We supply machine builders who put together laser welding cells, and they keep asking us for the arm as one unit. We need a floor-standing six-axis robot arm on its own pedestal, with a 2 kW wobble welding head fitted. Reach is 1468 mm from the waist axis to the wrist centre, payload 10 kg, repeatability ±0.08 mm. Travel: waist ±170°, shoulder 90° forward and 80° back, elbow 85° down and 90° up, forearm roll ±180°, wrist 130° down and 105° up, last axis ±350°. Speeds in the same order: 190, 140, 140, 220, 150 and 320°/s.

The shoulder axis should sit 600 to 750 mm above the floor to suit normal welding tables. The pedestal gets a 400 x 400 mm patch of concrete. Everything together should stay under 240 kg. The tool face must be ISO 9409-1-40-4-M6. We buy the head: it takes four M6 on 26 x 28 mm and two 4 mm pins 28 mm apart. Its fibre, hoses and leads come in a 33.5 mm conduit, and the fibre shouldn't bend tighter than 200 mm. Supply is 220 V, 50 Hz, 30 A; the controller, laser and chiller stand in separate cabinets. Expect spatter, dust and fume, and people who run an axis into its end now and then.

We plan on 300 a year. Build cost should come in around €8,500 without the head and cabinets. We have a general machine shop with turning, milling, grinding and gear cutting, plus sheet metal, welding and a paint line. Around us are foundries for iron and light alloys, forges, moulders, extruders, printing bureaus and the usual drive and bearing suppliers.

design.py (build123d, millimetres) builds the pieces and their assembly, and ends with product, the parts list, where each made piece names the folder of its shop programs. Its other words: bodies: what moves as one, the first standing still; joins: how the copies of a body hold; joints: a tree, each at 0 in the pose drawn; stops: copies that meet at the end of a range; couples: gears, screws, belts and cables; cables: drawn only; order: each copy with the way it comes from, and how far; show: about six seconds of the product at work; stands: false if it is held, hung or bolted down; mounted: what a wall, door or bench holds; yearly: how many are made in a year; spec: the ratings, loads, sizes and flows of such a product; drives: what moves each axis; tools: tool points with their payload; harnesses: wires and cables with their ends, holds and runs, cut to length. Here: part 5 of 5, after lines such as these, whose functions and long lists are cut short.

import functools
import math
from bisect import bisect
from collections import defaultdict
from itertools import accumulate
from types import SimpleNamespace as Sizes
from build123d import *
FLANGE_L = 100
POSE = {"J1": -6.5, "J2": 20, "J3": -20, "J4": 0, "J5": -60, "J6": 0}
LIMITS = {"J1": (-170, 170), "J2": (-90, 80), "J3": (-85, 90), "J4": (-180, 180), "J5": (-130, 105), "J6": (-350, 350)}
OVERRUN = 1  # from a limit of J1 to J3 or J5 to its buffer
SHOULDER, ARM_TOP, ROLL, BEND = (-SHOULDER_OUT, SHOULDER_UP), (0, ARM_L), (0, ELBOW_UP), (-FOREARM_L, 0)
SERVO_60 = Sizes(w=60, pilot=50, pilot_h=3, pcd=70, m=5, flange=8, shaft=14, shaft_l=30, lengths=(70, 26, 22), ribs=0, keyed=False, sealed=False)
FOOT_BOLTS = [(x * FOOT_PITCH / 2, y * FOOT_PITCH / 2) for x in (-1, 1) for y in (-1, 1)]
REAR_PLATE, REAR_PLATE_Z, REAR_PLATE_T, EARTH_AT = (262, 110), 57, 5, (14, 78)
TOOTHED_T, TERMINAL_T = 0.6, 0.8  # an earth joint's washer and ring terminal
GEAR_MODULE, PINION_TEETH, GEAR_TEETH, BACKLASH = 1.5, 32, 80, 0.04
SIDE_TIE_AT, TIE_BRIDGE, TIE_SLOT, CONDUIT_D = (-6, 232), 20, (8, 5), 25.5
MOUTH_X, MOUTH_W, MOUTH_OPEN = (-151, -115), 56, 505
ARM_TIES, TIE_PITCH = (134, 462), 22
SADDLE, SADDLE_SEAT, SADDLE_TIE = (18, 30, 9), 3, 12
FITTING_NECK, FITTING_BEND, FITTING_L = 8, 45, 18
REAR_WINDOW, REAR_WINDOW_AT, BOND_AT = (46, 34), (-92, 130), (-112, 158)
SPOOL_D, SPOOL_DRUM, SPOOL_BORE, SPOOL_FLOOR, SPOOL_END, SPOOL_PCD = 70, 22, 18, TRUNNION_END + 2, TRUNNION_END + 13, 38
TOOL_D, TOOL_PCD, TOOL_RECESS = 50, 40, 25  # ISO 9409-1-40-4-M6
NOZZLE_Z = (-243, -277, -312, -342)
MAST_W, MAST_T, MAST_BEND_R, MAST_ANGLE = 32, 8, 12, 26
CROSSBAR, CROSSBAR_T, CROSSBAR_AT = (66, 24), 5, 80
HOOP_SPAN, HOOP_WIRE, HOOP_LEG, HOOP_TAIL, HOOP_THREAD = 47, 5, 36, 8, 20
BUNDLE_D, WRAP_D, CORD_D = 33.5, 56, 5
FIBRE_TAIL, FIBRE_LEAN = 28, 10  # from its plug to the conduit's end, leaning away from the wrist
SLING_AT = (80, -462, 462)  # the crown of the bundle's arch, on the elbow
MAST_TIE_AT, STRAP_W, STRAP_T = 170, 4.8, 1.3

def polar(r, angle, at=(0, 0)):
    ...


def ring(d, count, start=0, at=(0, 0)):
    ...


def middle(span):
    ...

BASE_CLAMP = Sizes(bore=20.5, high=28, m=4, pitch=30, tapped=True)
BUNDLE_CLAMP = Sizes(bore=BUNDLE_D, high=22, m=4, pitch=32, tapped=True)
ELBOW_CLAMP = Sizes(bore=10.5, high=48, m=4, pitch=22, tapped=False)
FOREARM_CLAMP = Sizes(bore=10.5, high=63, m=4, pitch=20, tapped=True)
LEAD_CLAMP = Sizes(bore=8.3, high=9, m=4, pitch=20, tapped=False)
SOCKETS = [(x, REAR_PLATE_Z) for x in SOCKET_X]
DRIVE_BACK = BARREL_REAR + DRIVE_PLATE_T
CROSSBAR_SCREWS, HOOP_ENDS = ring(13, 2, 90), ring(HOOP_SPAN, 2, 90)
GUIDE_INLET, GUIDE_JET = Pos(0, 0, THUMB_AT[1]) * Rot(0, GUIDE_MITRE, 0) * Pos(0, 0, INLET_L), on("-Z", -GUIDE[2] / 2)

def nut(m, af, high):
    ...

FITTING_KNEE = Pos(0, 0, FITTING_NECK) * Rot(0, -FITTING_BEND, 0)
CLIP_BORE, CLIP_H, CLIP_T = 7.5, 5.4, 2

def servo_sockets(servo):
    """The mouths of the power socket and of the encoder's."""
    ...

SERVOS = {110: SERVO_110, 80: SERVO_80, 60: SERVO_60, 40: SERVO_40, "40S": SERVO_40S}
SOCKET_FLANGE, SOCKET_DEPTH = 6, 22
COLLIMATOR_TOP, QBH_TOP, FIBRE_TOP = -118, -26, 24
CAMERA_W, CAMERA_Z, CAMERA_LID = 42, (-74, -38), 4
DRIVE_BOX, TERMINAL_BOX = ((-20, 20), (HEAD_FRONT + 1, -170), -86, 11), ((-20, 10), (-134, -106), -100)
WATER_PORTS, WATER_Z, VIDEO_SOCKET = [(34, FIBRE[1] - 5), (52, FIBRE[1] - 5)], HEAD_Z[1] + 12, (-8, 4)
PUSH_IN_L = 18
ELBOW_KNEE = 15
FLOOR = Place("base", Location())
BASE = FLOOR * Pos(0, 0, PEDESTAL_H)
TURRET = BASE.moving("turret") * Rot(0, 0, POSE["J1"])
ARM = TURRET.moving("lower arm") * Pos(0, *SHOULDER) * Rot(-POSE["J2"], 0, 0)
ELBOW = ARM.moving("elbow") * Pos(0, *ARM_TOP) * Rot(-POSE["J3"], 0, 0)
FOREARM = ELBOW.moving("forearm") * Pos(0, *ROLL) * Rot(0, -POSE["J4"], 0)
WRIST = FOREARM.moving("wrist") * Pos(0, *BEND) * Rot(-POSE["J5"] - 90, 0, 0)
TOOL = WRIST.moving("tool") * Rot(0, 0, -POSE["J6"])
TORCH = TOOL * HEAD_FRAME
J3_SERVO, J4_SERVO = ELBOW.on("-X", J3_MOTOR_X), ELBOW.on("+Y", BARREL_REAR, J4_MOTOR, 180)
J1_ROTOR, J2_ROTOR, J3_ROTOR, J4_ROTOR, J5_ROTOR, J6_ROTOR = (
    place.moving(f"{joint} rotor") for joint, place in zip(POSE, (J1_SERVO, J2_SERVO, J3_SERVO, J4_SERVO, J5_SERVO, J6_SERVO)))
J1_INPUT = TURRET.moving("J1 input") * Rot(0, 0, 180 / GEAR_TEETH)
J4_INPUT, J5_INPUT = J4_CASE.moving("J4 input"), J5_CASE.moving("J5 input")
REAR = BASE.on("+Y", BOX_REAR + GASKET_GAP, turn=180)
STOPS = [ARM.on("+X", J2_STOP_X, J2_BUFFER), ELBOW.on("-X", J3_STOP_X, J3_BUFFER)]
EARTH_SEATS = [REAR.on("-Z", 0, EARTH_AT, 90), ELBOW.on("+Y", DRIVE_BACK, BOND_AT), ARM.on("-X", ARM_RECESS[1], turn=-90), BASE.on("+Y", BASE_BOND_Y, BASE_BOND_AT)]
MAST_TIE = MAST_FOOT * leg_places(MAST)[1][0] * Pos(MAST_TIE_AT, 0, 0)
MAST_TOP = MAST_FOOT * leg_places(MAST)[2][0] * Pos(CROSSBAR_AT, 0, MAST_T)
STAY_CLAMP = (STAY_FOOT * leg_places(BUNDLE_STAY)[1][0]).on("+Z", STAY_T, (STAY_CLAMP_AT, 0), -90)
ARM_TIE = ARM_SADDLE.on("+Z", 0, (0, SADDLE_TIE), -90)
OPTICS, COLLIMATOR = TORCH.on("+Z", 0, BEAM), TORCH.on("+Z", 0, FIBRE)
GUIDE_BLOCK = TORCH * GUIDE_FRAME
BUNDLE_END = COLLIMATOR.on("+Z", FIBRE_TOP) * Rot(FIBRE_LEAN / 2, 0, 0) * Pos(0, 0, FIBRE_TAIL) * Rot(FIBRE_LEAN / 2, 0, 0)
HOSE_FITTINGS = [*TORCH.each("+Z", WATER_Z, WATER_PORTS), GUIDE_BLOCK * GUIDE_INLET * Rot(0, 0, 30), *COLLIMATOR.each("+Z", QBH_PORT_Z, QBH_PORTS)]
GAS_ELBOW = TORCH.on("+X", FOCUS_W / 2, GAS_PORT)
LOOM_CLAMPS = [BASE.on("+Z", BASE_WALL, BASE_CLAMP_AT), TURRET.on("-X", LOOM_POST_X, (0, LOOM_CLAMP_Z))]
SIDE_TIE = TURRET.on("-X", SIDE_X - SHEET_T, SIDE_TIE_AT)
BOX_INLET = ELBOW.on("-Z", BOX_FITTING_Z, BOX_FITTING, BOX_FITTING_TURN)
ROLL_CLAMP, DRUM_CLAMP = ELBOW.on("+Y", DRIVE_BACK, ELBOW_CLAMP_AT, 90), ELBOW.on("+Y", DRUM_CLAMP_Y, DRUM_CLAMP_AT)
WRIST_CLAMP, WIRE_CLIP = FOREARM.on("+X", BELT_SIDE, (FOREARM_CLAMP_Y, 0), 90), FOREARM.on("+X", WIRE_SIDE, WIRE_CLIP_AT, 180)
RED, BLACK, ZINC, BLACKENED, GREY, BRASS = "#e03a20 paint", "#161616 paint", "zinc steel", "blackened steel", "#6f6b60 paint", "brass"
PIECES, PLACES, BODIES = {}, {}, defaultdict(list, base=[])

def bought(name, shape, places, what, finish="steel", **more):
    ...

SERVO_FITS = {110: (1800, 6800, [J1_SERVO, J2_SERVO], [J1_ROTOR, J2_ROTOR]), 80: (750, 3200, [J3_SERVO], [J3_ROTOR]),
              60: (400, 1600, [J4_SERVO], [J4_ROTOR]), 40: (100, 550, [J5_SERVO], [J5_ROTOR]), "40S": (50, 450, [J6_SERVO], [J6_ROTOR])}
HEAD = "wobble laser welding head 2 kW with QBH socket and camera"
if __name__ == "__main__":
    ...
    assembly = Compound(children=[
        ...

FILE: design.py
        *bought("Hoop top nut", nut(5, 8, 4.7), MAST_TOP.each("+Z", CROSSBAR_T, HOOP_ENDS), "ISO4032 M5", ZINC),  # Hoop top nut
        *bought("Hoop bottom nut", nut(5, 8, 4.7), MAST_TOP.each("-Z", 0, HOOP_ENDS), "ISO4032 M5", BLACKENED),  # Hoop bottom nut
    ])


# ================================================================ order of assembly
def every(*names):
    """The copies named; a name without a number means all of that piece."""
    return [copy for name in names for copy in PLACES if name in (copy, copy.rpartition("-")[0])]


def start(*names):
    return {"put": every(*names)}


def put(place, side, travel, *names):
    return {"put": every(*names), "from": place.way(side), "travel": travel}


def driven(*names, travel=80):
    """Fasteners that go in side by side, along their own axis."""
    return put(next((PLACES[copy] for copy in every(*names)), FLOOR), "+Z", travel, *names)


def round_corner(copy, *moves):
    """Straight moves, from its place outward."""
    return {"put": [copy], "path": [[v * far for v in place.way(side)] for place, side, far in moves]}


def aside(name, place, side, travel, *steps):
    """A group that is built on the bench and then brought in."""
    return {"group": name, "steps": list(steps)}, {"put": [f"@{name}"], "from": place.way(side), "travel": travel}


def whole_servo(frame, k=1):
    return [*(f"Servo {frame} {part}-{k}" for part in ("stator", "rotor", "brake", "encoder", "oil seal")), f"Servo {frame} bearing-{2 * k - 1}", f"Servo {frame} bearing-{2 * k}"]


def stop_pin(k):
    return aside(f"stop {k}", STOPS[k - 1], "+Z", 120, start(f"Stop pin-{k}"), put(STOPS[k - 1], "-Z", 70, f"Buffer-{k}"))


def set_screws(kind, first):
    return [driven(f"{kind} set screw-{k}", travel=30) for k in (first, first + 1)]


def stretched(copy):
    return {"put": [copy], "in_place": "opened"}  # an O-ring is stretched into its groove


def tied(copy):
    return {"put": [copy], "in_place": "tied"}


def belted(copy):
    return {"put": [copy], "in_place": "wound"}  # it slides on with the second pulley, and the motor's slots tension it


def cycloid_unit(joint):
    return start(*(f"{joint} {part}" for part in ("case", "carrier", "main bearing", "oil seal", "input sleeve"))), stretched(f"{joint} O-ring-1")


def strain_wave_unit(joint):
    return [f"{joint} {part}" for part in ("circular spline", "crossed rollers", "flexspline", "wave generator")]


def keyed_servo(frame, k, key, turning):
    return start(*whole_servo(frame, k)), put(turning, "+Z", 70, f"Servo {frame} O-ring-{k}"), put(turning, "+X", 70, f"Shaft key-{key}")


ORDER = [
    start("Pedestal plate-1"), put(FLOOR, "+Z", 40, "Column"), put(FLOOR, "+Z", 40, "Pedestal top"),
    put(FLOOR, "+Z", 60, "Anchor"), driven("Anchor washer"), driven("Anchor nut"), driven("Foot dowel", "Foot diamond pin"),
    *aside("foot", BASE, "+Z", 60,
           start("Base"), driven("Stop rocker", travel=140), driven("Stop pad"), driven("Carrier dowel-1"),
           round_corner("Loom clamp-1", (BASE, "+Z", 6), (BASE, "+Y", 200)), driven("Base clamp screw"), driven("Earth washer-4", travel=140), driven("Bond screw-3", travel=140),
           *aside("waist", BASE, "+Z", 120,
                  start("Turret"), put(TURRET, "-Z", 80, "Tube seal"),
                  *aside("J1 reducer", TURRET, "-Z", 80, *cycloid_unit("J1"), driven("Centre gear"), driven("Centre gear screw")),
                  driven("J1 case bolt"), put(TURRET, "-Z", 60, "Stop dog"), driven("Stop dog bolt")),
           driven("J1 carrier bolt", travel=140),
           *aside("tube", BASE, "-Z", 240, start("Cable tube"), stretched("Tube O-ring-1")), driven("Cable tube screw", travel=100)),
    *(round_corner(f"Foot bolt-{k + 1}", (BASE, "+Z", 40), (BASE, "+X", 3 * x)) for k, (x, _) in enumerate(FOOT_BOLTS)),
    *aside("J1 motor", TURRET, "+Z", 200, *keyed_servo(110, 1, 1, J1_ROTOR), driven("Pinion"), driven("Pinion washer"), driven("Pinion screw")),
    driven("J1 servo screw", travel=180), driven("Grease plug-1", "Grease plug-2"),
    driven("Loom duct", travel=200), driven("Duct cap"),
    *aside("post", TURRET, "+Z", 200, start("Loom post"), driven("Loom clamp-2"), driven("Post clamp screw")), driven("Loom post screw", travel=240),

    *aside("J2 reducer", TURRET, "-X", 120, *cycloid_unit("J2")), driven("J2 case bolt"), driven("Grease plug-3", "Grease plug-4", travel=30),
    *aside("J2 motor", TURRET, "+X", 200, *keyed_servo(110, 2, 2, J2_ROTOR), driven("J2 input gear"), driven("Input gear screw-1")), driven("J2 servo screw", travel=180),
    *aside("arm", ARM, "-X", 160, start("Lower arm"), *stop_pin(1), driven("Carrier dowel-2", "Carrier dowel-3"), driven("Guide ring"), driven("Earth washer-3"), driven("Bond screw-2")),
    driven("Shoulder bolt ring"), driven("J2 carrier bolt", travel=120), driven("Tie saddle", travel=30), driven("Saddle screw", travel=30),
    *aside("stay", ARM, "+Y", 40, start("Bundle stay"), driven("Bundle clamp", travel=20), driven("Bundle clamp screw")), driven("Stay screw", travel=30),

    *aside("elbow", ELBOW, "+X", 200, start("Elbow housing"), *stop_pin(2), driven("Bumper"), driven("Grease plug-5", "Grease plug-6"),
           *aside("J3 reducer", ELBOW, "-X", 160, *cycloid_unit("J3")), driven("J3 case bolt"),
           *aside("J3 motor", ELBOW, "+X", 140, *keyed_servo(80, 1, 3, J3_ROTOR), driven("J3 input gear"), driven("Input gear screw-2")), driven("J3 servo screw", travel=150),
           driven("Grommet", travel=25), driven("Lead clamp"), driven("Lead clamp screw"), driven("Drive plate dowel", "Drive plate diamond pin")),
    driven("Elbow bolt ring"), driven("J3 carrier bolt", travel=120), round_corner("Conduit fitting-1", (BOX_INLET, "+Z", 19), (ELBOW, "-X", 80)),

    # The roll seal is pressed home with a sleeve while the barrel's nose is open; the forearm is then screwed on through the hollow shaft.
    *aside("shaft", ELBOW, "-Y", 180, start("Roll shaft"), put(FOREARM, "-Y", 50, "Roll bearing inner", "Roll bearing outer")), put(ELBOW, "-Y", 40, "Roll seal"),
    put(ELBOW, "-Y", 40, "Forearm"), driven("Roll shaft screw", travel=220),
    *aside("J4 reducer", FOREARM, "+Y", 100, start(*strain_wave_unit("J4")), put(FOREARM, "-Y", 100, "Loom sleeve"), driven("Loom sleeve screw")), driven("J4 output screw"),
    put(ELBOW, "+Y", 60, "Drive plate"), driven("Drive plate screw"),
    driven("J4 spline screw"), put(ELBOW, "-Y", 60, *whole_servo(60)), driven("J4 servo screw"),
    *(round_corner(f"J4 servo nut-{k}", (J4_SERVO, "-Z", 20), (J4_SERVO, "+Y", 2 * v)) for k, (_, v) in enumerate(ring(SERVO_60.pcd, 4, 45), 1)),

    put(ELBOW, "+Y", 40, "Roll pulley"), *set_screws("Pulley", 3), put(ELBOW, "+Y", 40, "Roll motor pulley"), *set_screws("Pulley", 1),
    belted("Roll belt-1"), driven("Roll clamp"), driven("Roll clamp screw"), driven("Earth washer-2"), driven("Bond screw-1"),

    put(FOREARM, "-Y", 160, "Bend buffer-1"), driven("Bend stop pin-1", travel=120),
    put(FOREARM, "-Y", 120, "Wrist housing"), driven("Wrist diamond pin"), put(FOREARM, "-X", 60, *strain_wave_unit("J5")), driven("J5 spline screw"),
    driven("Wrist bolt ring", travel=110), driven("J5 output screw", travel=110),
    # The bearing is pressed against the trunnion's collar on the bench, by its inner ring; its outer ring then slides into the cheek.
    *aside("trunnion", FOREARM, "+X", 40, start("Trunnion"), put(FOREARM, "-X", 40, "Trunnion bearing inner", "Trunnion bearing outer")), driven("Trunnion screw"),
    *aside("J5 motor", FOREARM, "-X", 120, start("Motor plate"), put(FOREARM, "+X", 40, *whole_servo(40)), driven("J5 servo screw", travel=100),
           driven("Bend motor pulley"), *set_screws("Bend", 1), driven("Forearm clamp"), driven("Forearm clamp screw")),
    driven("Motor plate screw"), put(FOREARM, "-X", 40, "Bend pulley"), *set_screws("Bend", 3), belted("Bend belt-1"),
    *aside("J6 drive", WRIST, "-Z", 120, start("Motor ring"), driven("Ring dowel", "Ring diamond pin"),
           *aside("J6 motor", WRIST, "+Z", 40, start(*whole_servo("40S")), stretched("Servo 40S O-ring-1")), driven("J6 servo screw", travel=100),
           put(WRIST, "-Z", 40, "J6 wave generator"), *set_screws("Wave", 1),
           *aside("J6 reducer", WRIST, "-Z", 40, start(*strain_wave_unit("J6")[:3], "J6 oil seal"), driven("J6 O-ring")),
           driven("J6 grease plug-1", travel=30), driven("J6 grease plug-2", travel=30)),
    driven("J6 spline screw"), *aside("flange", TOOL, "-Z", 40, start("Tool flange"), driven("Flange diamond pin")), driven("J6 output screw"),
    driven("Wire clip"), driven("Wire clip screw"),

    *aside("side", TURRET, "-X", 60, start("Side plate"), put(TURRET, "-X", 20, "Slot grommet"),
           driven("Gland"), driven("Gland nut")), driven("Side plate screw"),
    # The looms are laid here. The twist servo's plugs are passed through the spool and plugged in before that is screwed on.
    driven("Wire spool", travel=20), driven("Spool screw"), tied("Side tie-1"), driven("Connector gasket"),
    *aside("connectors", REAR, "+Z", 80, start("Connector plate"), driven("Bulkhead socket"), driven("Socket screw"), driven("Earth stud"), driven("Earth washer-1"), driven("Earth nut")),
    driven("Connector plate screw"), driven("Hatch gasket"),
    *aside("hatch", REAR, "+Z", 60, start("Battery hatch"), driven("Board spacer"), driven("Battery board"), driven("Board screw")),
    driven("Hatch screw"), driven("Elbow gasket", travel=40), driven("Belt case gasket"), driven("Side gasket-1"), driven("Side gasket-2"),
    driven("Elbow cover", travel=40), driven("Elbow cover screw"), driven("Belt case"), driven("Belt case screw"),
    put(WRIST, "+Z", 80, "Cap seal"), put(WRIST, "+Z", 80, "Wrist cap"), driven("Wrist cap screw-1"), driven("Wrist cap screw-2", travel=30),
    put(FOREARM, "+Z", 120, "Bend buffer-2"), driven("Bend stop pin-2", travel=120),  # after the cap, whose way it bars
    driven("Belt cover"), driven("Belt cover screw"), driven("Wire cover"), driven("Wire cover screw"),

    *aside("mast", ELBOW, "+Z", 60, start("Mast"), put(MAST_TOP, "+Z", 40, "Crossbar"), driven("Crossbar screw", travel=25), driven("Crossbar nut")),
    driven("Mast screw"),
    *aside("bracket", TOOL, "-Z", 60, start("Bracket foot"), driven("Centring ring"), driven("Tool dowel")), driven("Tool screw"),
    *aside("upright", TORCH, "-Y", 60, start("Bracket upright"), driven("Bracket dowel", "Bracket diamond pin")), driven("Upright screw"),
    *aside("head", TORCH, "-Y", 60, start(*(name for name, entry in PIECES.items() if entry.get("bought") == HEAD)),
           driven(*(f"Hose fitting-{k}" for k in (1, 2, 4, 5))), driven("Gas elbow"),
           *(put(TORCH, "-Z", 40, name) for name in ("Upper nozzle", "Lower nozzle", "Nozzle tip")),
           *aside("guide", TORCH, "+Y", 80, start("Guide block"), driven("Thumb screw"), driven("Hose fitting-3"), put(TORCH, "+Y", 20, "Guide arm"), driven("Guide block screw")),
           driven("Guide arm screw")),
    driven("Head screw"),
    # The process bundle is laid here, and the hoop is shut over its cord.
    tied("Arm tie-1"), tied("Mast tie-1"), *aside("hoop", MAST_TOP, "+Z", 60, start("Hoop"), put(MAST_TOP, "-Z", 40, "Hoop top nut")), driven("Hoop bottom nut"),
]


# ================================================================ wiring
# Supply. The cabinet, which is left out, takes 220 V 50 Hz at 30 A through its breaker. It holds six servo amplifiers,
#   which limit the motors' currents, a 24 V 5 A supply, and six brake relays, each behind a 1 A fuse of its own.
#   Motors: amplifier n -> power socket -> Un, Vn, Wn and PE of servo n; 6 A at J1 and J2, 3.5 A at J3, 2.6 A at J4, 1.1 A at J5 and J6.
#   Earth: power socket -> the stud in the connector plate, the bond screws on base, lower arm and elbow, and each servo's frame, which earths its link; under 0.1 ohm.
#   Brakes: 24 V -> 1 A fuse -> brake relay n -> power socket -> BRKn+ and BRKn-, 0.7 A at most. They hold when dead.
#   Encoders: 5 V 0.15 A and one RS-485 pair from amplifier n, and 3.6 V from the battery board -> signal socket -> a screened cable each.
#   Each screen, FGn, has a pin of its own in every plug and is earthed at its amplifier. No plug holds both phases and encoder lines.
#   Stop: the pendant's two-channel button drops the amplifiers' mains contactor, all six brake relays and the laser's enable.
#   Head: the laser cabinet gives light, water, gas, +-15 V 1 A for the wobble mirrors and 12 V 0.2 A over the camera's coax.
# frame: gauges of the phases, the earth and the brake, amps of the phases and the brake, plugs (sealed and screw-locked on the servos in the open)
SERVO_LEADS = {110: (17, 17, 26, 6, 0.7, ("M17 6", "M12 8")), 80: (20, 20, 22, 3.5, 0.5, ("M12 power 6", "M8 8")), 60: (22, 22, 22, 2.6, 0.3, ("M12 power 6", "M8 8")),
               **dict.fromkeys((40, "40S"), (26, 18, 26, 1.1, 0.25, ("Micro-Fit 2x3", "JST GH 7")))}
MOTOR_PINS, ENCODER_PINS = 6, 7
JACKET = "sleeve"  # a closed PUR jacket, which the plug's gland grips


def grip(copy, place, clamp):
    return {"by": copy, "at": place.point(0, 0, clamp.high), "along": place.way("+Y")}


def breakout(place, at, along):
    return {"at": place.point(*at), "along": place.way(along)}


def through(place, *points):
    return [place.point(*at) for at in points]


def insert(k):
    """The 42 contacts behind a bulkhead socket."""
    back = REAR.on("-Z", REAR_PLATE_T - SOCKET_DEPTH, SOCKETS[k - 1])
    return {"on": f"Bulkhead socket-{k}", "by": "spring", "at": back.point(), "out": back.way(), "keyed": "coding pins tell power from signal",
            "pins": {str(6 * row + column + 1): back.point(5 * column - 12.5, 8 * row - 24) for row in range(7) for column in range(6)}}


AXIS_SERVOS = [(frame, k, place) for frame, fit in SERVO_FITS.items() for k, place in enumerate(fit[2], 1)]


def servo_plugs(*axes):
    ends, angled = {}, {"motor3": (0, 1), "motor4": (-3, -4), "encoder4": (-1, 0)}
    for n in axes:
        frame, k, place = AXIS_SERVOS[n - 1]
        parts = {110: ("brake", "encoder"), 80: ("stator", "encoder"), 60: ("stator", "encoder")}.get(frame, ("brake", "brake"))
        for name, plug, mouth, part in zip(("motor", "encoder"), SERVO_LEADS[frame][-1], servo_sockets(SERVOS[frame]), parts):
            ends[f"{name}{n}"] = {"on": f"Servo {frame} {part}-{k}", "by": plug, "at": place.point(*mouth), "out": place.way("+Y"), "row": place.way("+X"),
                                  "fitted_in_place": True, "keyed": "marked, and cut to reach its own servo only"}
    for name in angled.keys() & ends.keys():
        x, y = angled[name]
        ends[name].update(exit=ELBOW.way((x, y, 0)), row=ELBOW.way((y, -x, 0)))
    return ends


def motor_wires(n, near, far, before=(0, 0), earth=None):
    """From one end to another; before: the pins of each that other axes have."""
    gauge, usual_earth, fine, amps, brake_amps, _ = SERVO_LEADS[AXIS_SERVOS[n - 1][0]]
    leads = [(f"U{n}", gauge, "black", amps), (f"V{n}", gauge, "brown", amps), (f"W{n}", gauge, "grey", amps), ("PE", earth or usual_earth, "green-yellow", 0),
             (f"BRK{n}+", fine, "orange", brake_amps), (f"BRK{n}-", fine, "blue", brake_amps)]
    return [[net, f"{near}.{before[0] + pin}", f"{far}.{before[1] + pin}", f"AWG{size} flex {colour}", load] for pin, (net, size, colour, load) in enumerate(leads, 1)]


def encoder_cable(n, near, far, before=(0, 0)):
    """Three pairs, and the drain wire of their screen."""
    cores = [("+5V", "red", 0.15), ("GND", "black", 0.15), (f"SD{n}+", "blue", 0.02), (f"SD{n}-", "white", 0.02), (f"BAT{n}", "orange", 0.001), ("GND", "brown", 0.001),
             (f"FG{n}", "grey", 0)]
    return {"kind": "7x0.14 screened robot cable, twisted pairs and drain", "d": 5.2, "from": near, "to": far,
            "cores": [[net, str(before[0] + pin), str(before[1] + pin), colour, load] for pin, (net, colour, load) in enumerate(cores, 1)]}


def wrist_links(side, mate):
    """The two plug pairs in the drive plate's window. They are parted to change the roll belt or to draw the forearm."""
    x, z = REAR_WINDOW_AT
    return {name: {"on": "Drive plate-1", "by": f"Micro-Fit 2x{pins}", "at": ELBOW.point(x, DRIVE_BACK - 6, z + up), "out": ELBOW.way(side), "row": ELBOW.way("+X"),
                   "mates": f"{mate}.{name}", "fitted_in_place": True} for name, pins, up in (("motor link", MOTOR_PINS, -10), ("encoder link", ENCODER_PINS, 10))}


def arm_loom():
    ends = {"power": insert(1), "signal": insert(2), "cells": {"board": "Battery board-1", "ref": "J1"}, **servo_plugs(1, 2, 3, 4), **wrist_links("-Y", "Wrist loom"),
            **{name: {"on": copy, "by": "ring M5", "at": place.point(0, 0, TOOTHED_T), "out": place.way("+X"), "row": place.way()}
               for name, copy, place in zip(("earth", "bond", "arm bond", "base bond"), ("Earth stud-1", "Bond screw-1", "Bond screw-2", "Bond screw-3"), EARTH_SEATS)}}
    wires = [["PE", "power.37", "earth.1", "1.5 mm2 green-yellow"], ["PE", "power.38", "bond.1", "AWG18 flex green-yellow"], ["PE", "power.39", "arm bond.1", "AWG18 flex green-yellow"],
             ["PE", "power.40", "base bond.1", "1.5 mm2 green-yellow"]]
    cables = []
    for n in range(1, 7):
        motor, encoder_end, second = (f"motor{n}", f"encoder{n}", 0) if n < 5 else ("motor link", "encoder link", n - 5)
        before = ENCODER_PINS * (n - 1)
        wires += motor_wires(n, "power", motor, (MOTOR_PINS * (n - 1), MOTOR_PINS * second))
        cables.append(encoder_cable(n, "signal", encoder_end, (before, ENCODER_PINS * second)))
        # The cells join each cable's third pair in twin ferrules at the socket.
        wires += [[f"BAT{n}", f"cells.{2 * n - 1}", f"signal.{before + 5}", "AWG26 flex red", 0.001], ["GND", f"cells.{2 * n}", f"signal.{before + 6}", "AWG26 flex black", 0.001]]
    holds = {
        "base": grip("Loom clamp-1", LOOM_CLAMPS[0], BASE_CLAMP), "post": grip("Loom clamp-2", LOOM_CLAMPS[1], BASE_CLAMP),
        "side": {"by": "Side tie-1", **breakout(SIDE_TIE, (0, 0, CONDUIT_D / 2), "-X")},
        # These two ties are looped through the arm's wall before the conduit is drawn in, and pulled tight from outside.
        **{name: {"tie": "Lower arm-1", "after": "J2 carrier bolt-1", **breakout(ARM, (MOUTH_X[0] + 13.5, 0, z), "+Z")} for name, z in zip(("arm foot", "arm head"), ARM_TIES)},
        "box": {"by": "Conduit fitting-1", **breakout(BOX_INLET * FITTING_KNEE, (0, 0, FITTING_L - 6), "-Z")},
        "heel": breakout(ELBOW, (-30, 48, 72), (1, 0.25, 0)),
        "drum": grip("Lead clamp-1", DRUM_CLAMP, LEAD_CLAMP), "under": breakout(ELBOW, (40, 58, -76), (1, -1, -0.8)),
        "beside": breakout(ELBOW, (68, -84, 135), "+Z"),
    }
    runs = [
        ["power", 185, "base"], ["signal", 170, "base"], {"via": ["cells", 260, "base"], "cover": "braid"}, ["earth", 200, "base"],
        ["power", 260, *through(BASE, (70, 205, 75), (20, 185, 80), (-40, 180, 62)), "base bond"],
        # Through J1 the cores lie greased in a loose braid, inside tube and duct, and each takes the twist by itself.
        {"via": ["base", 452, *through(BASE, (0, 70, 18), (0, 15, 26), (0, 0, 62), (0, 0, 200)), "post"], "cover": "braid"},
        {"via": ["post", 285, *through(TURRET, (30, 0, 356), (110, 10, 345), (165, 48, 335)), "motor1"], "cover": JACKET},
        {"via": ["post", 260, *through(TURRET, (30, 4, 364), (100, 14, 366), (142, 50, 360)), "encoder1"]},
        {"via": ["post", 235, *through(TURRET, (30, 2, 378), (110, 12, 412)), "motor2"], "cover": JACKET},
        {"via": ["post", 275, *through(TURRET, (30, -2, 386), (135, 4, 426)), "encoder2"]},
        {"via": ["post", 350, *through(TURRET, (-38, 4, 358), (-78, 18, 320), (-98, 44, 256), (-150, 68, 232), (-188, 52, 232)), "side"], "cover": JACKET},
        {"via": ["side", 470, *through(TURRET, (-190, -115, 250), (-165, -205, 310), (-152, -212, 395)), *through(ARM, (-138, -6, 60)), "arm foot"], "cover": "conduit 19"},
        ["arm foot", 165, *through(ARM, (-124, 16, 85), (-116, 12, 50)), "arm bond"],
        {"via": ["arm foot", 330, "arm head"], "cover": "conduit 19"},
        {"via": ["arm head", 272, *through(ARM, (-150, 0, 560), (-168, -8, 625)), "box"], "cover": "conduit 19"},
        {"via": ["box", 305, *through(ELBOW, (-127, -22, 105), (-120, -48, 145), (-95, -58, 150), (-78, -28, 128), (-76, 12, 91), (-64, 34, 72)), "heel"], "cover": JACKET},
        {"via": ["heel", 115, *through(ELBOW, (14, 66, 56)), "drum"], "cover": JACKET},
        {"via": ["drum", 85, "under"], "cover": JACKET},
        {"via": ["under", 55, "motor3"], "cover": JACKET},
        {"via": ["under", 135, *through(ELBOW, (85, 15, -112)), "encoder3"]},
        {"via": ["heel", 245, *through(ELBOW, (35, 50, 76), (68, 0, 84), (68, -58, 94)), "beside"], "cover": JACKET},
        {"via": ["beside", 100, "motor4"], "cover": JACKET}, ["beside", 78, "encoder4"],
        ["box", 135, *through(ELBOW, (-127, -19, 102), (-121, -24, 124), (-104, -20, 132), (-93, 0, 123)), "motor link"],
        ["box", 122, *through(ELBOW, (-127, -19, 102), (-120, -21, 126), (-102, -10, 140)), "encoder link"],
        ["box", 180, *through(ELBOW, (-130, -20, 102), (-122, -6, 126), (-110, 18, 131), (-108, 44, 134), (-88, 48, 152)), "bond"],
    ]
    return {"name": "Arm loom", "after": "Side plate screw-1", "ends": ends, "holds": holds, "runs": runs, "wires": wires, "cables": cables}


def wrist_loom():
    # Only fine cores cross the last bend: the sixth encoder's jacket ends behind the clip, and its twisted pairs go on in a copper braid on the drain.
    # Both leads are tied to the spool, so the plugs take no load, and lie side by side round its drum: 0.7 turn at one end of J5, 1.4 at the other.
    lanes = {"motor": SPOOL_FLOOR + 2.3, "encoder": SPOOL_FLOOR + 7}

    def coil(x):
        return through(FOREARM, *((x, *polar(r, angle, BEND)) for r, angle in ((55, 342), (25, 260), (25, 210), (25, 160), (24, 110), (21, 60), (16, 10))))

    def gate(x):
        return through(WRIST, (x, *polar(SPOOL_DRUM / 2, -50)), (x - 3, *polar(6, -100)))

    ends = {**wrist_links("+Y", "Arm loom"), **servo_plugs(5, 6), "stripped": {"by": "strip", "body": "forearm", **breakout(WIRE_CLIP, (26, 7, CLIP_H + 2), "+X")}}
    holds = {"roll": grip("Roll clamp-1", ROLL_CLAMP, ELBOW_CLAMP), "forearm": grip("Forearm clamp-1", WRIST_CLAMP, FOREARM_CLAMP),
             "clip": {"by": "Wire clip-1", **breakout(WIRE_CLIP, (0, 10, CLIP_H), "+X")},
             **{f"{name} tie": {"tie": "Wire spool-1", "after": "Spool screw-1", **breakout(WRIST, (x, SPOOL_DRUM / 2 + 2.1, 0), "-Z")} for name, x in lanes.items()}}
    runs = [
        ["motor link", 80, "roll"], ["encoder link", 75, "roll"],
        {"via": ["roll", 535, *through(FOREARM, (-8, 73, 0), (0, 40, 0), (0, -170, 0)), "forearm"], "cover": "braid"},
        ["forearm", 41, "motor5"], ["forearm", 44.5, "encoder5"],
        {"via": ["forearm", 140, *through(FOREARM, (36, -426, 0), (53, -455, 0), (53, -485, 0)), "clip"], "cover": "braid"},
        {"via": ["clip", 248, *coil(lanes["motor"]), "motor tie"], "cover": JACKET}, {"via": ["motor tie", 48, *gate(lanes["motor"]), "motor6"], "cover": JACKET},
        ["clip", 26.4, "stripped"],
        {"via": ["stripped", 226, *coil(lanes["encoder"]), "encoder tie"], "cover": "grey braid"}, {"via": ["encoder tie", 56, *gate(lanes["encoder"]), "encoder6"], "cover": "grey braid"},
    ]
    twist_cable = encoder_cable(6, "encoder link", "stripped", (ENCODER_PINS, 0))
    tails = [[net, f"stripped.{pin}", f"encoder6.{pin}", f"AWG26 flex {colour}", load] for net, _, pin, colour, load in twist_cable["cores"]]
    wires = motor_wires(5, "motor link", "motor5", earth=20) + motor_wires(6, "motor link", "motor6", (MOTOR_PINS, 0), earth=20) + tails
    return {"name": "Wrist loom", "after": "Side plate screw-1", "ends": ends, "holds": holds, "runs": runs, "wires": wires,
            "cables": [encoder_cable(5, "encoder link", "encoder5"), twist_cable]}


def plugged(copy, by, place):
    return {"on": copy, "by": by, "at": place.point(), "out": place.way()}


def hose_end(k):
    return plugged(f"Hose fitting-{k}", "fitting", HOSE_FITTINGS[k - 1].on("+Z", PUSH_IN_L))


def water_jumper():
    """The water cools the fibre's plug first, and then the head."""
    return {"name": "Water jumper", "ends": {"plug": hose_end(4), "head": hose_end(2)}, "runs": [["plug", 235, "head"]],
            "cables": [{"kind": "blue PU hose 6x4", "d": 6, "from": "plug", "to": "head"}]}


def process_bundle():
    """Fibre, hoses and leads of the head. The length from the floor to the arm's tie takes J1 and J2.
    From the stay's clamp they swing free in one wide arch to the head, and the whole of that length bends and twists with J3 to J6."""
    hoses = {"water in": "blue", "water out": "blue", "gas": "black", "feed": "grey"}
    # The rest of its 10 m lies on the floor, on the way to the cabinet; it ends here
    # The fibre comes with its QBH plug, which is listed with the head
    ends = {"cabinet": {"by": "open", "at": FLOOR.point(-770, 440, BUNDLE_D), "out": FLOOR.way((1, 0.1, 1))},
            "light": plugged("Fibre plug-1", "mould", COLLIMATOR.on("+Z", FIBRE_TOP)),
            "wobble": plugged("Terminal box-1", "M12 8", TORCH.on("+Z", TERMINAL_BOX[2], [middle(span) for span in TERMINAL_BOX[:2]])),
            "video": plugged("Camera-1", "BNC", OPTICS.on("+Z", CAMERA_Z[1] + 6, VIDEO_SOCKET)),
            "gas": plugged("Gas elbow-1", "fitting", GAS_ELBOW.on("+Y", PUSH_IN_L, (0, ELBOW_KNEE))),
            "water in": hose_end(5), "water out": hose_end(1), "feed": hose_end(3)}
    holds = {"arm": {"by": "Arm tie-1", **breakout(ARM_TIE, (0, 0, SADDLE[2] + BUNDLE_D / 2), "-X")},
             "stay": grip("Bundle clamp-1", STAY_CLAMP, BUNDLE_CLAMP), "head": breakout(BUNDLE_END, (0, 0, 0), "-Z")}
    rising = through(FLOOR, (-330, 400, 20), (-160, 400, 150), (-130, 280, 450)) + through(TURRET, (-135, 130, 340))
    # It rides over the hoop, not in it: shut in there, the fibre would kink as the wrist bends up or rolls over
    arch = through(ELBOW, (-70, 260, -30), (-15, 265, 110), (0, 150, 250), (10, -70, 350), (15, -290, 410), (25, -470, 425), (45, -640, 385), (72, -735, 305))
    runs = [
        {"via": ["cabinet", 1815, *rising, "arm", 285, "stay", 1725, *arch, "head"], "cover": "conduit 25"},
        ["head", FIBRE_TAIL + 0.1, "light"], ["head", 155, "wobble"], ["head", 135, "video"], ["head", 50, "water in"], ["head", 190, *through(TORCH, (55, -126, 0)), "water out"],
        ["head", 281, *through(TORCH, (58, -146, -20), (42, -158, -150)), "gas"],
        ["head", 320, *through(TORCH, (92, -146, -20), (82, -146, -120), (75, -136, -179), (71, -136, -208)), "feed"],
    ]
    drive_cores = ("+15V", "red", 1), ("-15V", "blue", 1), ("0V", "black", 1), ("X", "white", 0.01), ("Y", "green", 0.01), ("WINDOW", "yellow", 0.01)
    cables = [{"kind": "grey armoured laser fibre", "d": 7, "from": "cabinet", "to": "light"},
              {"kind": "coax", "d": 3, "from": "cabinet", "to": "video", "amps": 0.2},
              {"kind": "6x0.25 screened robot cable", "d": 6.1, "from": "cabinet", "to": "wobble",
               "cores": [[net, str(pin), str(pin), colour, load] for pin, (net, colour, load) in enumerate(drive_cores, 1)]},
              *({"kind": f"{colour} PU hose 6x4", "d": 6, "from": "cabinet", "to": name} for name, colour in hoses.items())]
    return {"name": "Process bundle", "after": "Head screw-1", "ends": ends, "holds": holds, "runs": runs, "cables": cables}


def bundle_dress():
    """The loose fabric wrap that keeps spatter off the bundle's front, and the shock cord in which the arch hangs at the hoop."""
    def pass_by(place, at, along):
        return [place.body, place.point(*at), place.way(along)]

    wrap = [pass_by(TORCH, (75, -120, 80), (0, -0.1, 1)), pass_by(TORCH, (75, -106, 168), (0, 0.4, 1)), pass_by(ELBOW, (77, -679, 390), (0, 1, 0.7)),
            pass_by(ELBOW, (79, -575, 445), (0, 1, 0.24)), pass_by(ELBOW, SLING_AT, "+Y"), pass_by(ELBOW, (81, -347, 457), (0, 1, -0.16))]
    # The cord is knotted to the mast and stretches through tie and hoop when the wrist draws the arch away
    x, y, z = SLING_AT
    sling = [pass_by(ELBOW, (x + u, y, z + v), (-v, 0, u)) for u, v in ring(WRAP_D + CORD_D, 6, -70)[:5]]
    eye = pass_by(MAST_TOP, (4, 8, HOOP_LEG + 2), (0, 0.6, 1))
    cord = [*(pass_by(MAST_TIE, (s, 0, MAST_T + CORD_D / 2), "+X") for s in (-MAST_TIE_AT, 0, 90)), eye, *sling, pass_by(MAST_TOP, (-8, 20, HOOP_LEG + 26), (0, -0.3, -1))]
    return [{"d": WRAP_D, "finish": "#2e2e33 rubber", "through": wrap}, {"d": CORD_D, "finish": "black rubber", "through": cord}]


# ================================================================ the product
def hinge(name, fixed, moving, side="+Z", **more):
    return {"name": name, "type": "hinge", "on": fixed.body, "moves": moving.body, "at": moving.point(), "axis": moving.way(side), **more}


def axis(name, fixed, moving, side):
    return hinge(name, fixed, moving, side, range=[limit - POSE[name] for limit in LIMITS[name]])


def stop(name, end, *between):
    return {"joint": name, "at": LIMITS[name][end] - POSE[name] + (2 * end - 1) * OVERRUN, "between": list(between)}


def reducer(follows, drive, ratio, *between):
    return {"follows": follows, "drive": drive, "ratio": ratio, "between": [f"{name}-1" for name in between], "unit": True}


def drive(joint, frame, k, rated, peak, speed):
    return {"joint": joint, "by": [f"Servo {frame} stator-{k}", f"Servo {frame} rotor-{k}"], "rated": rated, "peak": peak, "speed": speed, "brake": True}


ARM_KG, PEDESTAL_KG, HEAD_KG = 161, 40, 4  # pedestal and head are estimates

product = {
    "name": "Six-axis laser welding robot",
    "yearly": 300,
    "pieces": PIECES,
    "bodies": BODIES,
    "joins": [
        *([plate_copy, "Column-1", "weld"] for plate_copy in every("Pedestal plate", "Pedestal top")),
        *([pin, seat_copy, "press"] for pins, seat_copy in (("Foot dowel", "Pedestal top-1"), ("Drive plate dowel", "Elbow housing-1"), ("Ring dowel", "Motor ring-1"),
                                                            ("Tool dowel", "Bracket foot-1"), ("Bracket dowel", "Bracket upright-1"), ("Carrier dowel-1", "Base-1"),
                                                            ("Carrier dowel-2", "Lower arm-1"), ("Carrier dowel-3", "Lower arm-1"), ("Drive plate diamond pin", "Elbow housing-1"),
                                                            ("Foot diamond pin", "Pedestal top-1"), ("Ring diamond pin", "Motor ring-1"), ("Bracket diamond pin", "Bracket upright-1"),
                                                            ("Wrist diamond pin", "Wrist housing-1"), ("Flange diamond pin", "Tool flange-1"))
          for pin in every(pins)),
        ["Tube seal-1", "Turret-1", "press"], ["Roll seal-1", "Elbow housing-1", "press"],
        ["Loom duct-1", "Turret-1", "glue"], ["Duct cap-1", "Loom duct-1", "press"],  # the duct is bedded in polyurethane sealant
        ["Conduit fitting-1", "Elbow housing-1", "snap"], ["Grommet-1", "Elbow housing-1", "snap"], ["Slot grommet-1", "Side plate-1", "snap"],
        ["Mast tie-1", "Mast-1", "tie"], ["Side tie-1", "Side plate-1", "tie"], ["Arm tie-1", "Tie saddle-1", "tie"],
        # The reducers locate J4 and J5, so the outer rings of these two bearings float in their seats.
        ["Roll bearing inner-1", "Roll shaft-1", "press"], ["Trunnion bearing inner-1", "Trunnion-1", "press"],
        *([pin, casting, "glue"] for pin, casting in zip(every("Stop pin"), ("Lower arm-1", "Elbow housing-1"))),  # retaining compound
        *([pin, "Forearm-1", "glue"] for pin in every("Bend stop pin")), *([f"Bend buffer-{k}", f"Bend stop pin-{k}", "press"] for k in (1, 2)),
        *([pad, "Base-1", "glue"] for pad in every("Stop pad")), *([tape, "Wrist housing-1", "glue"] for tape in every("Cap seal")),
    ],
    # The thumb screw is set once, and the stop rocker only tips in an overrun; they have no joints
    "joints": [
        axis("J1", BASE, TURRET, "+Z"), axis("J2", TURRET, ARM, "-X"), axis("J3", ARM, ELBOW, "-X"),
        axis("J4", ELBOW, FOREARM, "-Y"), axis("J5", FOREARM, WRIST, "-X"), axis("J6", WRIST, TOOL, "-Z"),
        *(hinge(turning.body, fixed, turning) for fixed, turning in ((TURRET, J1_INPUT), (TURRET, J1_ROTOR), (TURRET, J2_ROTOR), (ELBOW, J3_ROTOR), (ELBOW, J4_INPUT),
                                                                    (ELBOW, J4_ROTOR), (FOREARM, J5_INPUT), (FOREARM, J5_ROTOR), (WRIST, J6_ROTOR))),
    ],
    "stops": [stop("J1", 0, "Stop dog-1", "Stop rocker-1"), stop("J1", 1, "Stop dog-1", "Stop rocker-1"), stop("J2", 0, "Buffer-1", "Turret-1"),
              stop("J2", 1, "Buffer-1", "Turret-1"), stop("J3", 0, "Bumper-1", "Lower arm-1"), stop("J3", 1, "Buffer-2", "Lower arm-1"),
              stop("J5", 0, "Bend buffer-1", "Wrist housing-1"), stop("J5", 1, "Bend buffer-2", "Wrist housing-1")],
    "couples": [
        reducer("J1 input", "J1", -32.54, "J1 input sleeve", "J1 carrier"),
        {"follows": "J1 rotor", "drive": "J1 input", "ratio": GEAR_TEETH / PINION_TEETH, "between": ["Pinion-1", "Centre gear-1"]},
        reducer("J2 rotor", "J2", 121, "J2 input gear", "J2 carrier"),
        reducer("J3 rotor", "J3", -121, "J3 input gear", "J3 carrier"),
        reducer("J4 input", "J4", 80, "J4 wave generator", "J4 flexspline"),
        {"follows": "J4 rotor", "drive": "J4 input", "between": ["Roll motor pulley-1", "Roll pulley-1"], "belt": "Roll belt-1"},
        reducer("J5 input", "J5", -80, "J5 wave generator", "J5 flexspline"),
        {"follows": "J5 rotor", "drive": "J5 input", "between": ["Bend motor pulley-1", "Bend pulley-1"], "belt": "Bend belt-1"},
        reducer("J6 rotor", "J6", -100, "J6 wave generator", "J6 flexspline"),
    ],
    # Motor torque x ratio x 0.8 (cycloidal) or 0.7 (strain wave), or the reducer's own rating where that is less.
    "drives": [drive("J1", 110, 1, 370, 1100, 190), drive("J2", 110, 2, 550, 1500, 140), drive("J3", 80, 1, 230, 610, 140),
               drive("J4", 60, 1, 34, 74, 220), drive("J5", 40, 1, 22, 51, 150), drive("J6", "40S", 1, 11, 23, 320)],
    "tools": [{"on": "Tool flange-1", "at": TOOL.point(0, 0, -FLANGE_L), "payload_kg": 10}],
    "harnesses": [arm_loom(), wrist_loom(), process_bundle(), water_jumper()],
    "cables": bundle_dress(),
    "order": ORDER,
    "show": [
        {"move": {"J1": -35, "J2": -55, "J3": 39, "J4": 0, "J5": 16, "J6": 0}, "seconds": 1.4},
        {"move": {"J1": -35, "J2": -88, "J3": 72, "J4": 25, "J5": 16, "J6": -30}, "seconds": 1},
        {"move": {"J1": 35, "J2": -88, "J3": 72, "J4": -25, "J5": 16, "J6": 30}, "seconds": 1.8, "steady": True},
        {"move": {"J1": 35, "J2": -70, "J3": 55, "J4": -30, "J5": -20, "J6": -80}, "seconds": 1},
        {"move": {"J1": 0, "J2": 0, "J3": 0, "J4": 0, "J5": 0, "J6": 0}, "seconds": 1.4},
    ],
    "stands": False,
    "mounted": ["Pedestal plate-1", *every("Anchor")],  # the anchors go on 110 deep into the concrete
    "spec": {"grams": 1000 * (ARM_KG + PEDESTAL_KG + HEAD_KG), "volts": 220, "mates": [["Tool flange-1", f"PCD {TOOL_PCD}"]],
             "flows": [{"of": "water", "bar": 4, "in": HOSE_FITTINGS[0].point(0, 0, PUSH_IN_L - 1), "out": HOSE_FITTINGS[1].point(0, 0, PUSH_IN_L - 1), "bore": 2},
                       {"of": "water", "bar": 4, "in": HOSE_FITTINGS[4].point(0, 0, PUSH_IN_L - 1), "out": HOSE_FITTINGS[3].point(0, 0, PUSH_IN_L - 1), "bore": 2},
                       {"of": "argon", "bar": 0.5, "in": GAS_ELBOW.point(0, PUSH_IN_L - 1, ELBOW_KNEE), "out": OPTICS.point(0, 0, NOZZLE_Z[3] + 1), "bore": 2},
                       {"of": "argon", "bar": 0.5, "in": HOSE_FITTINGS[2].point(0, 0, PUSH_IN_L - 1), "out": (GUIDE_BLOCK * GUIDE_JET).point(0, 0, -1), "bore": 2}]},
}
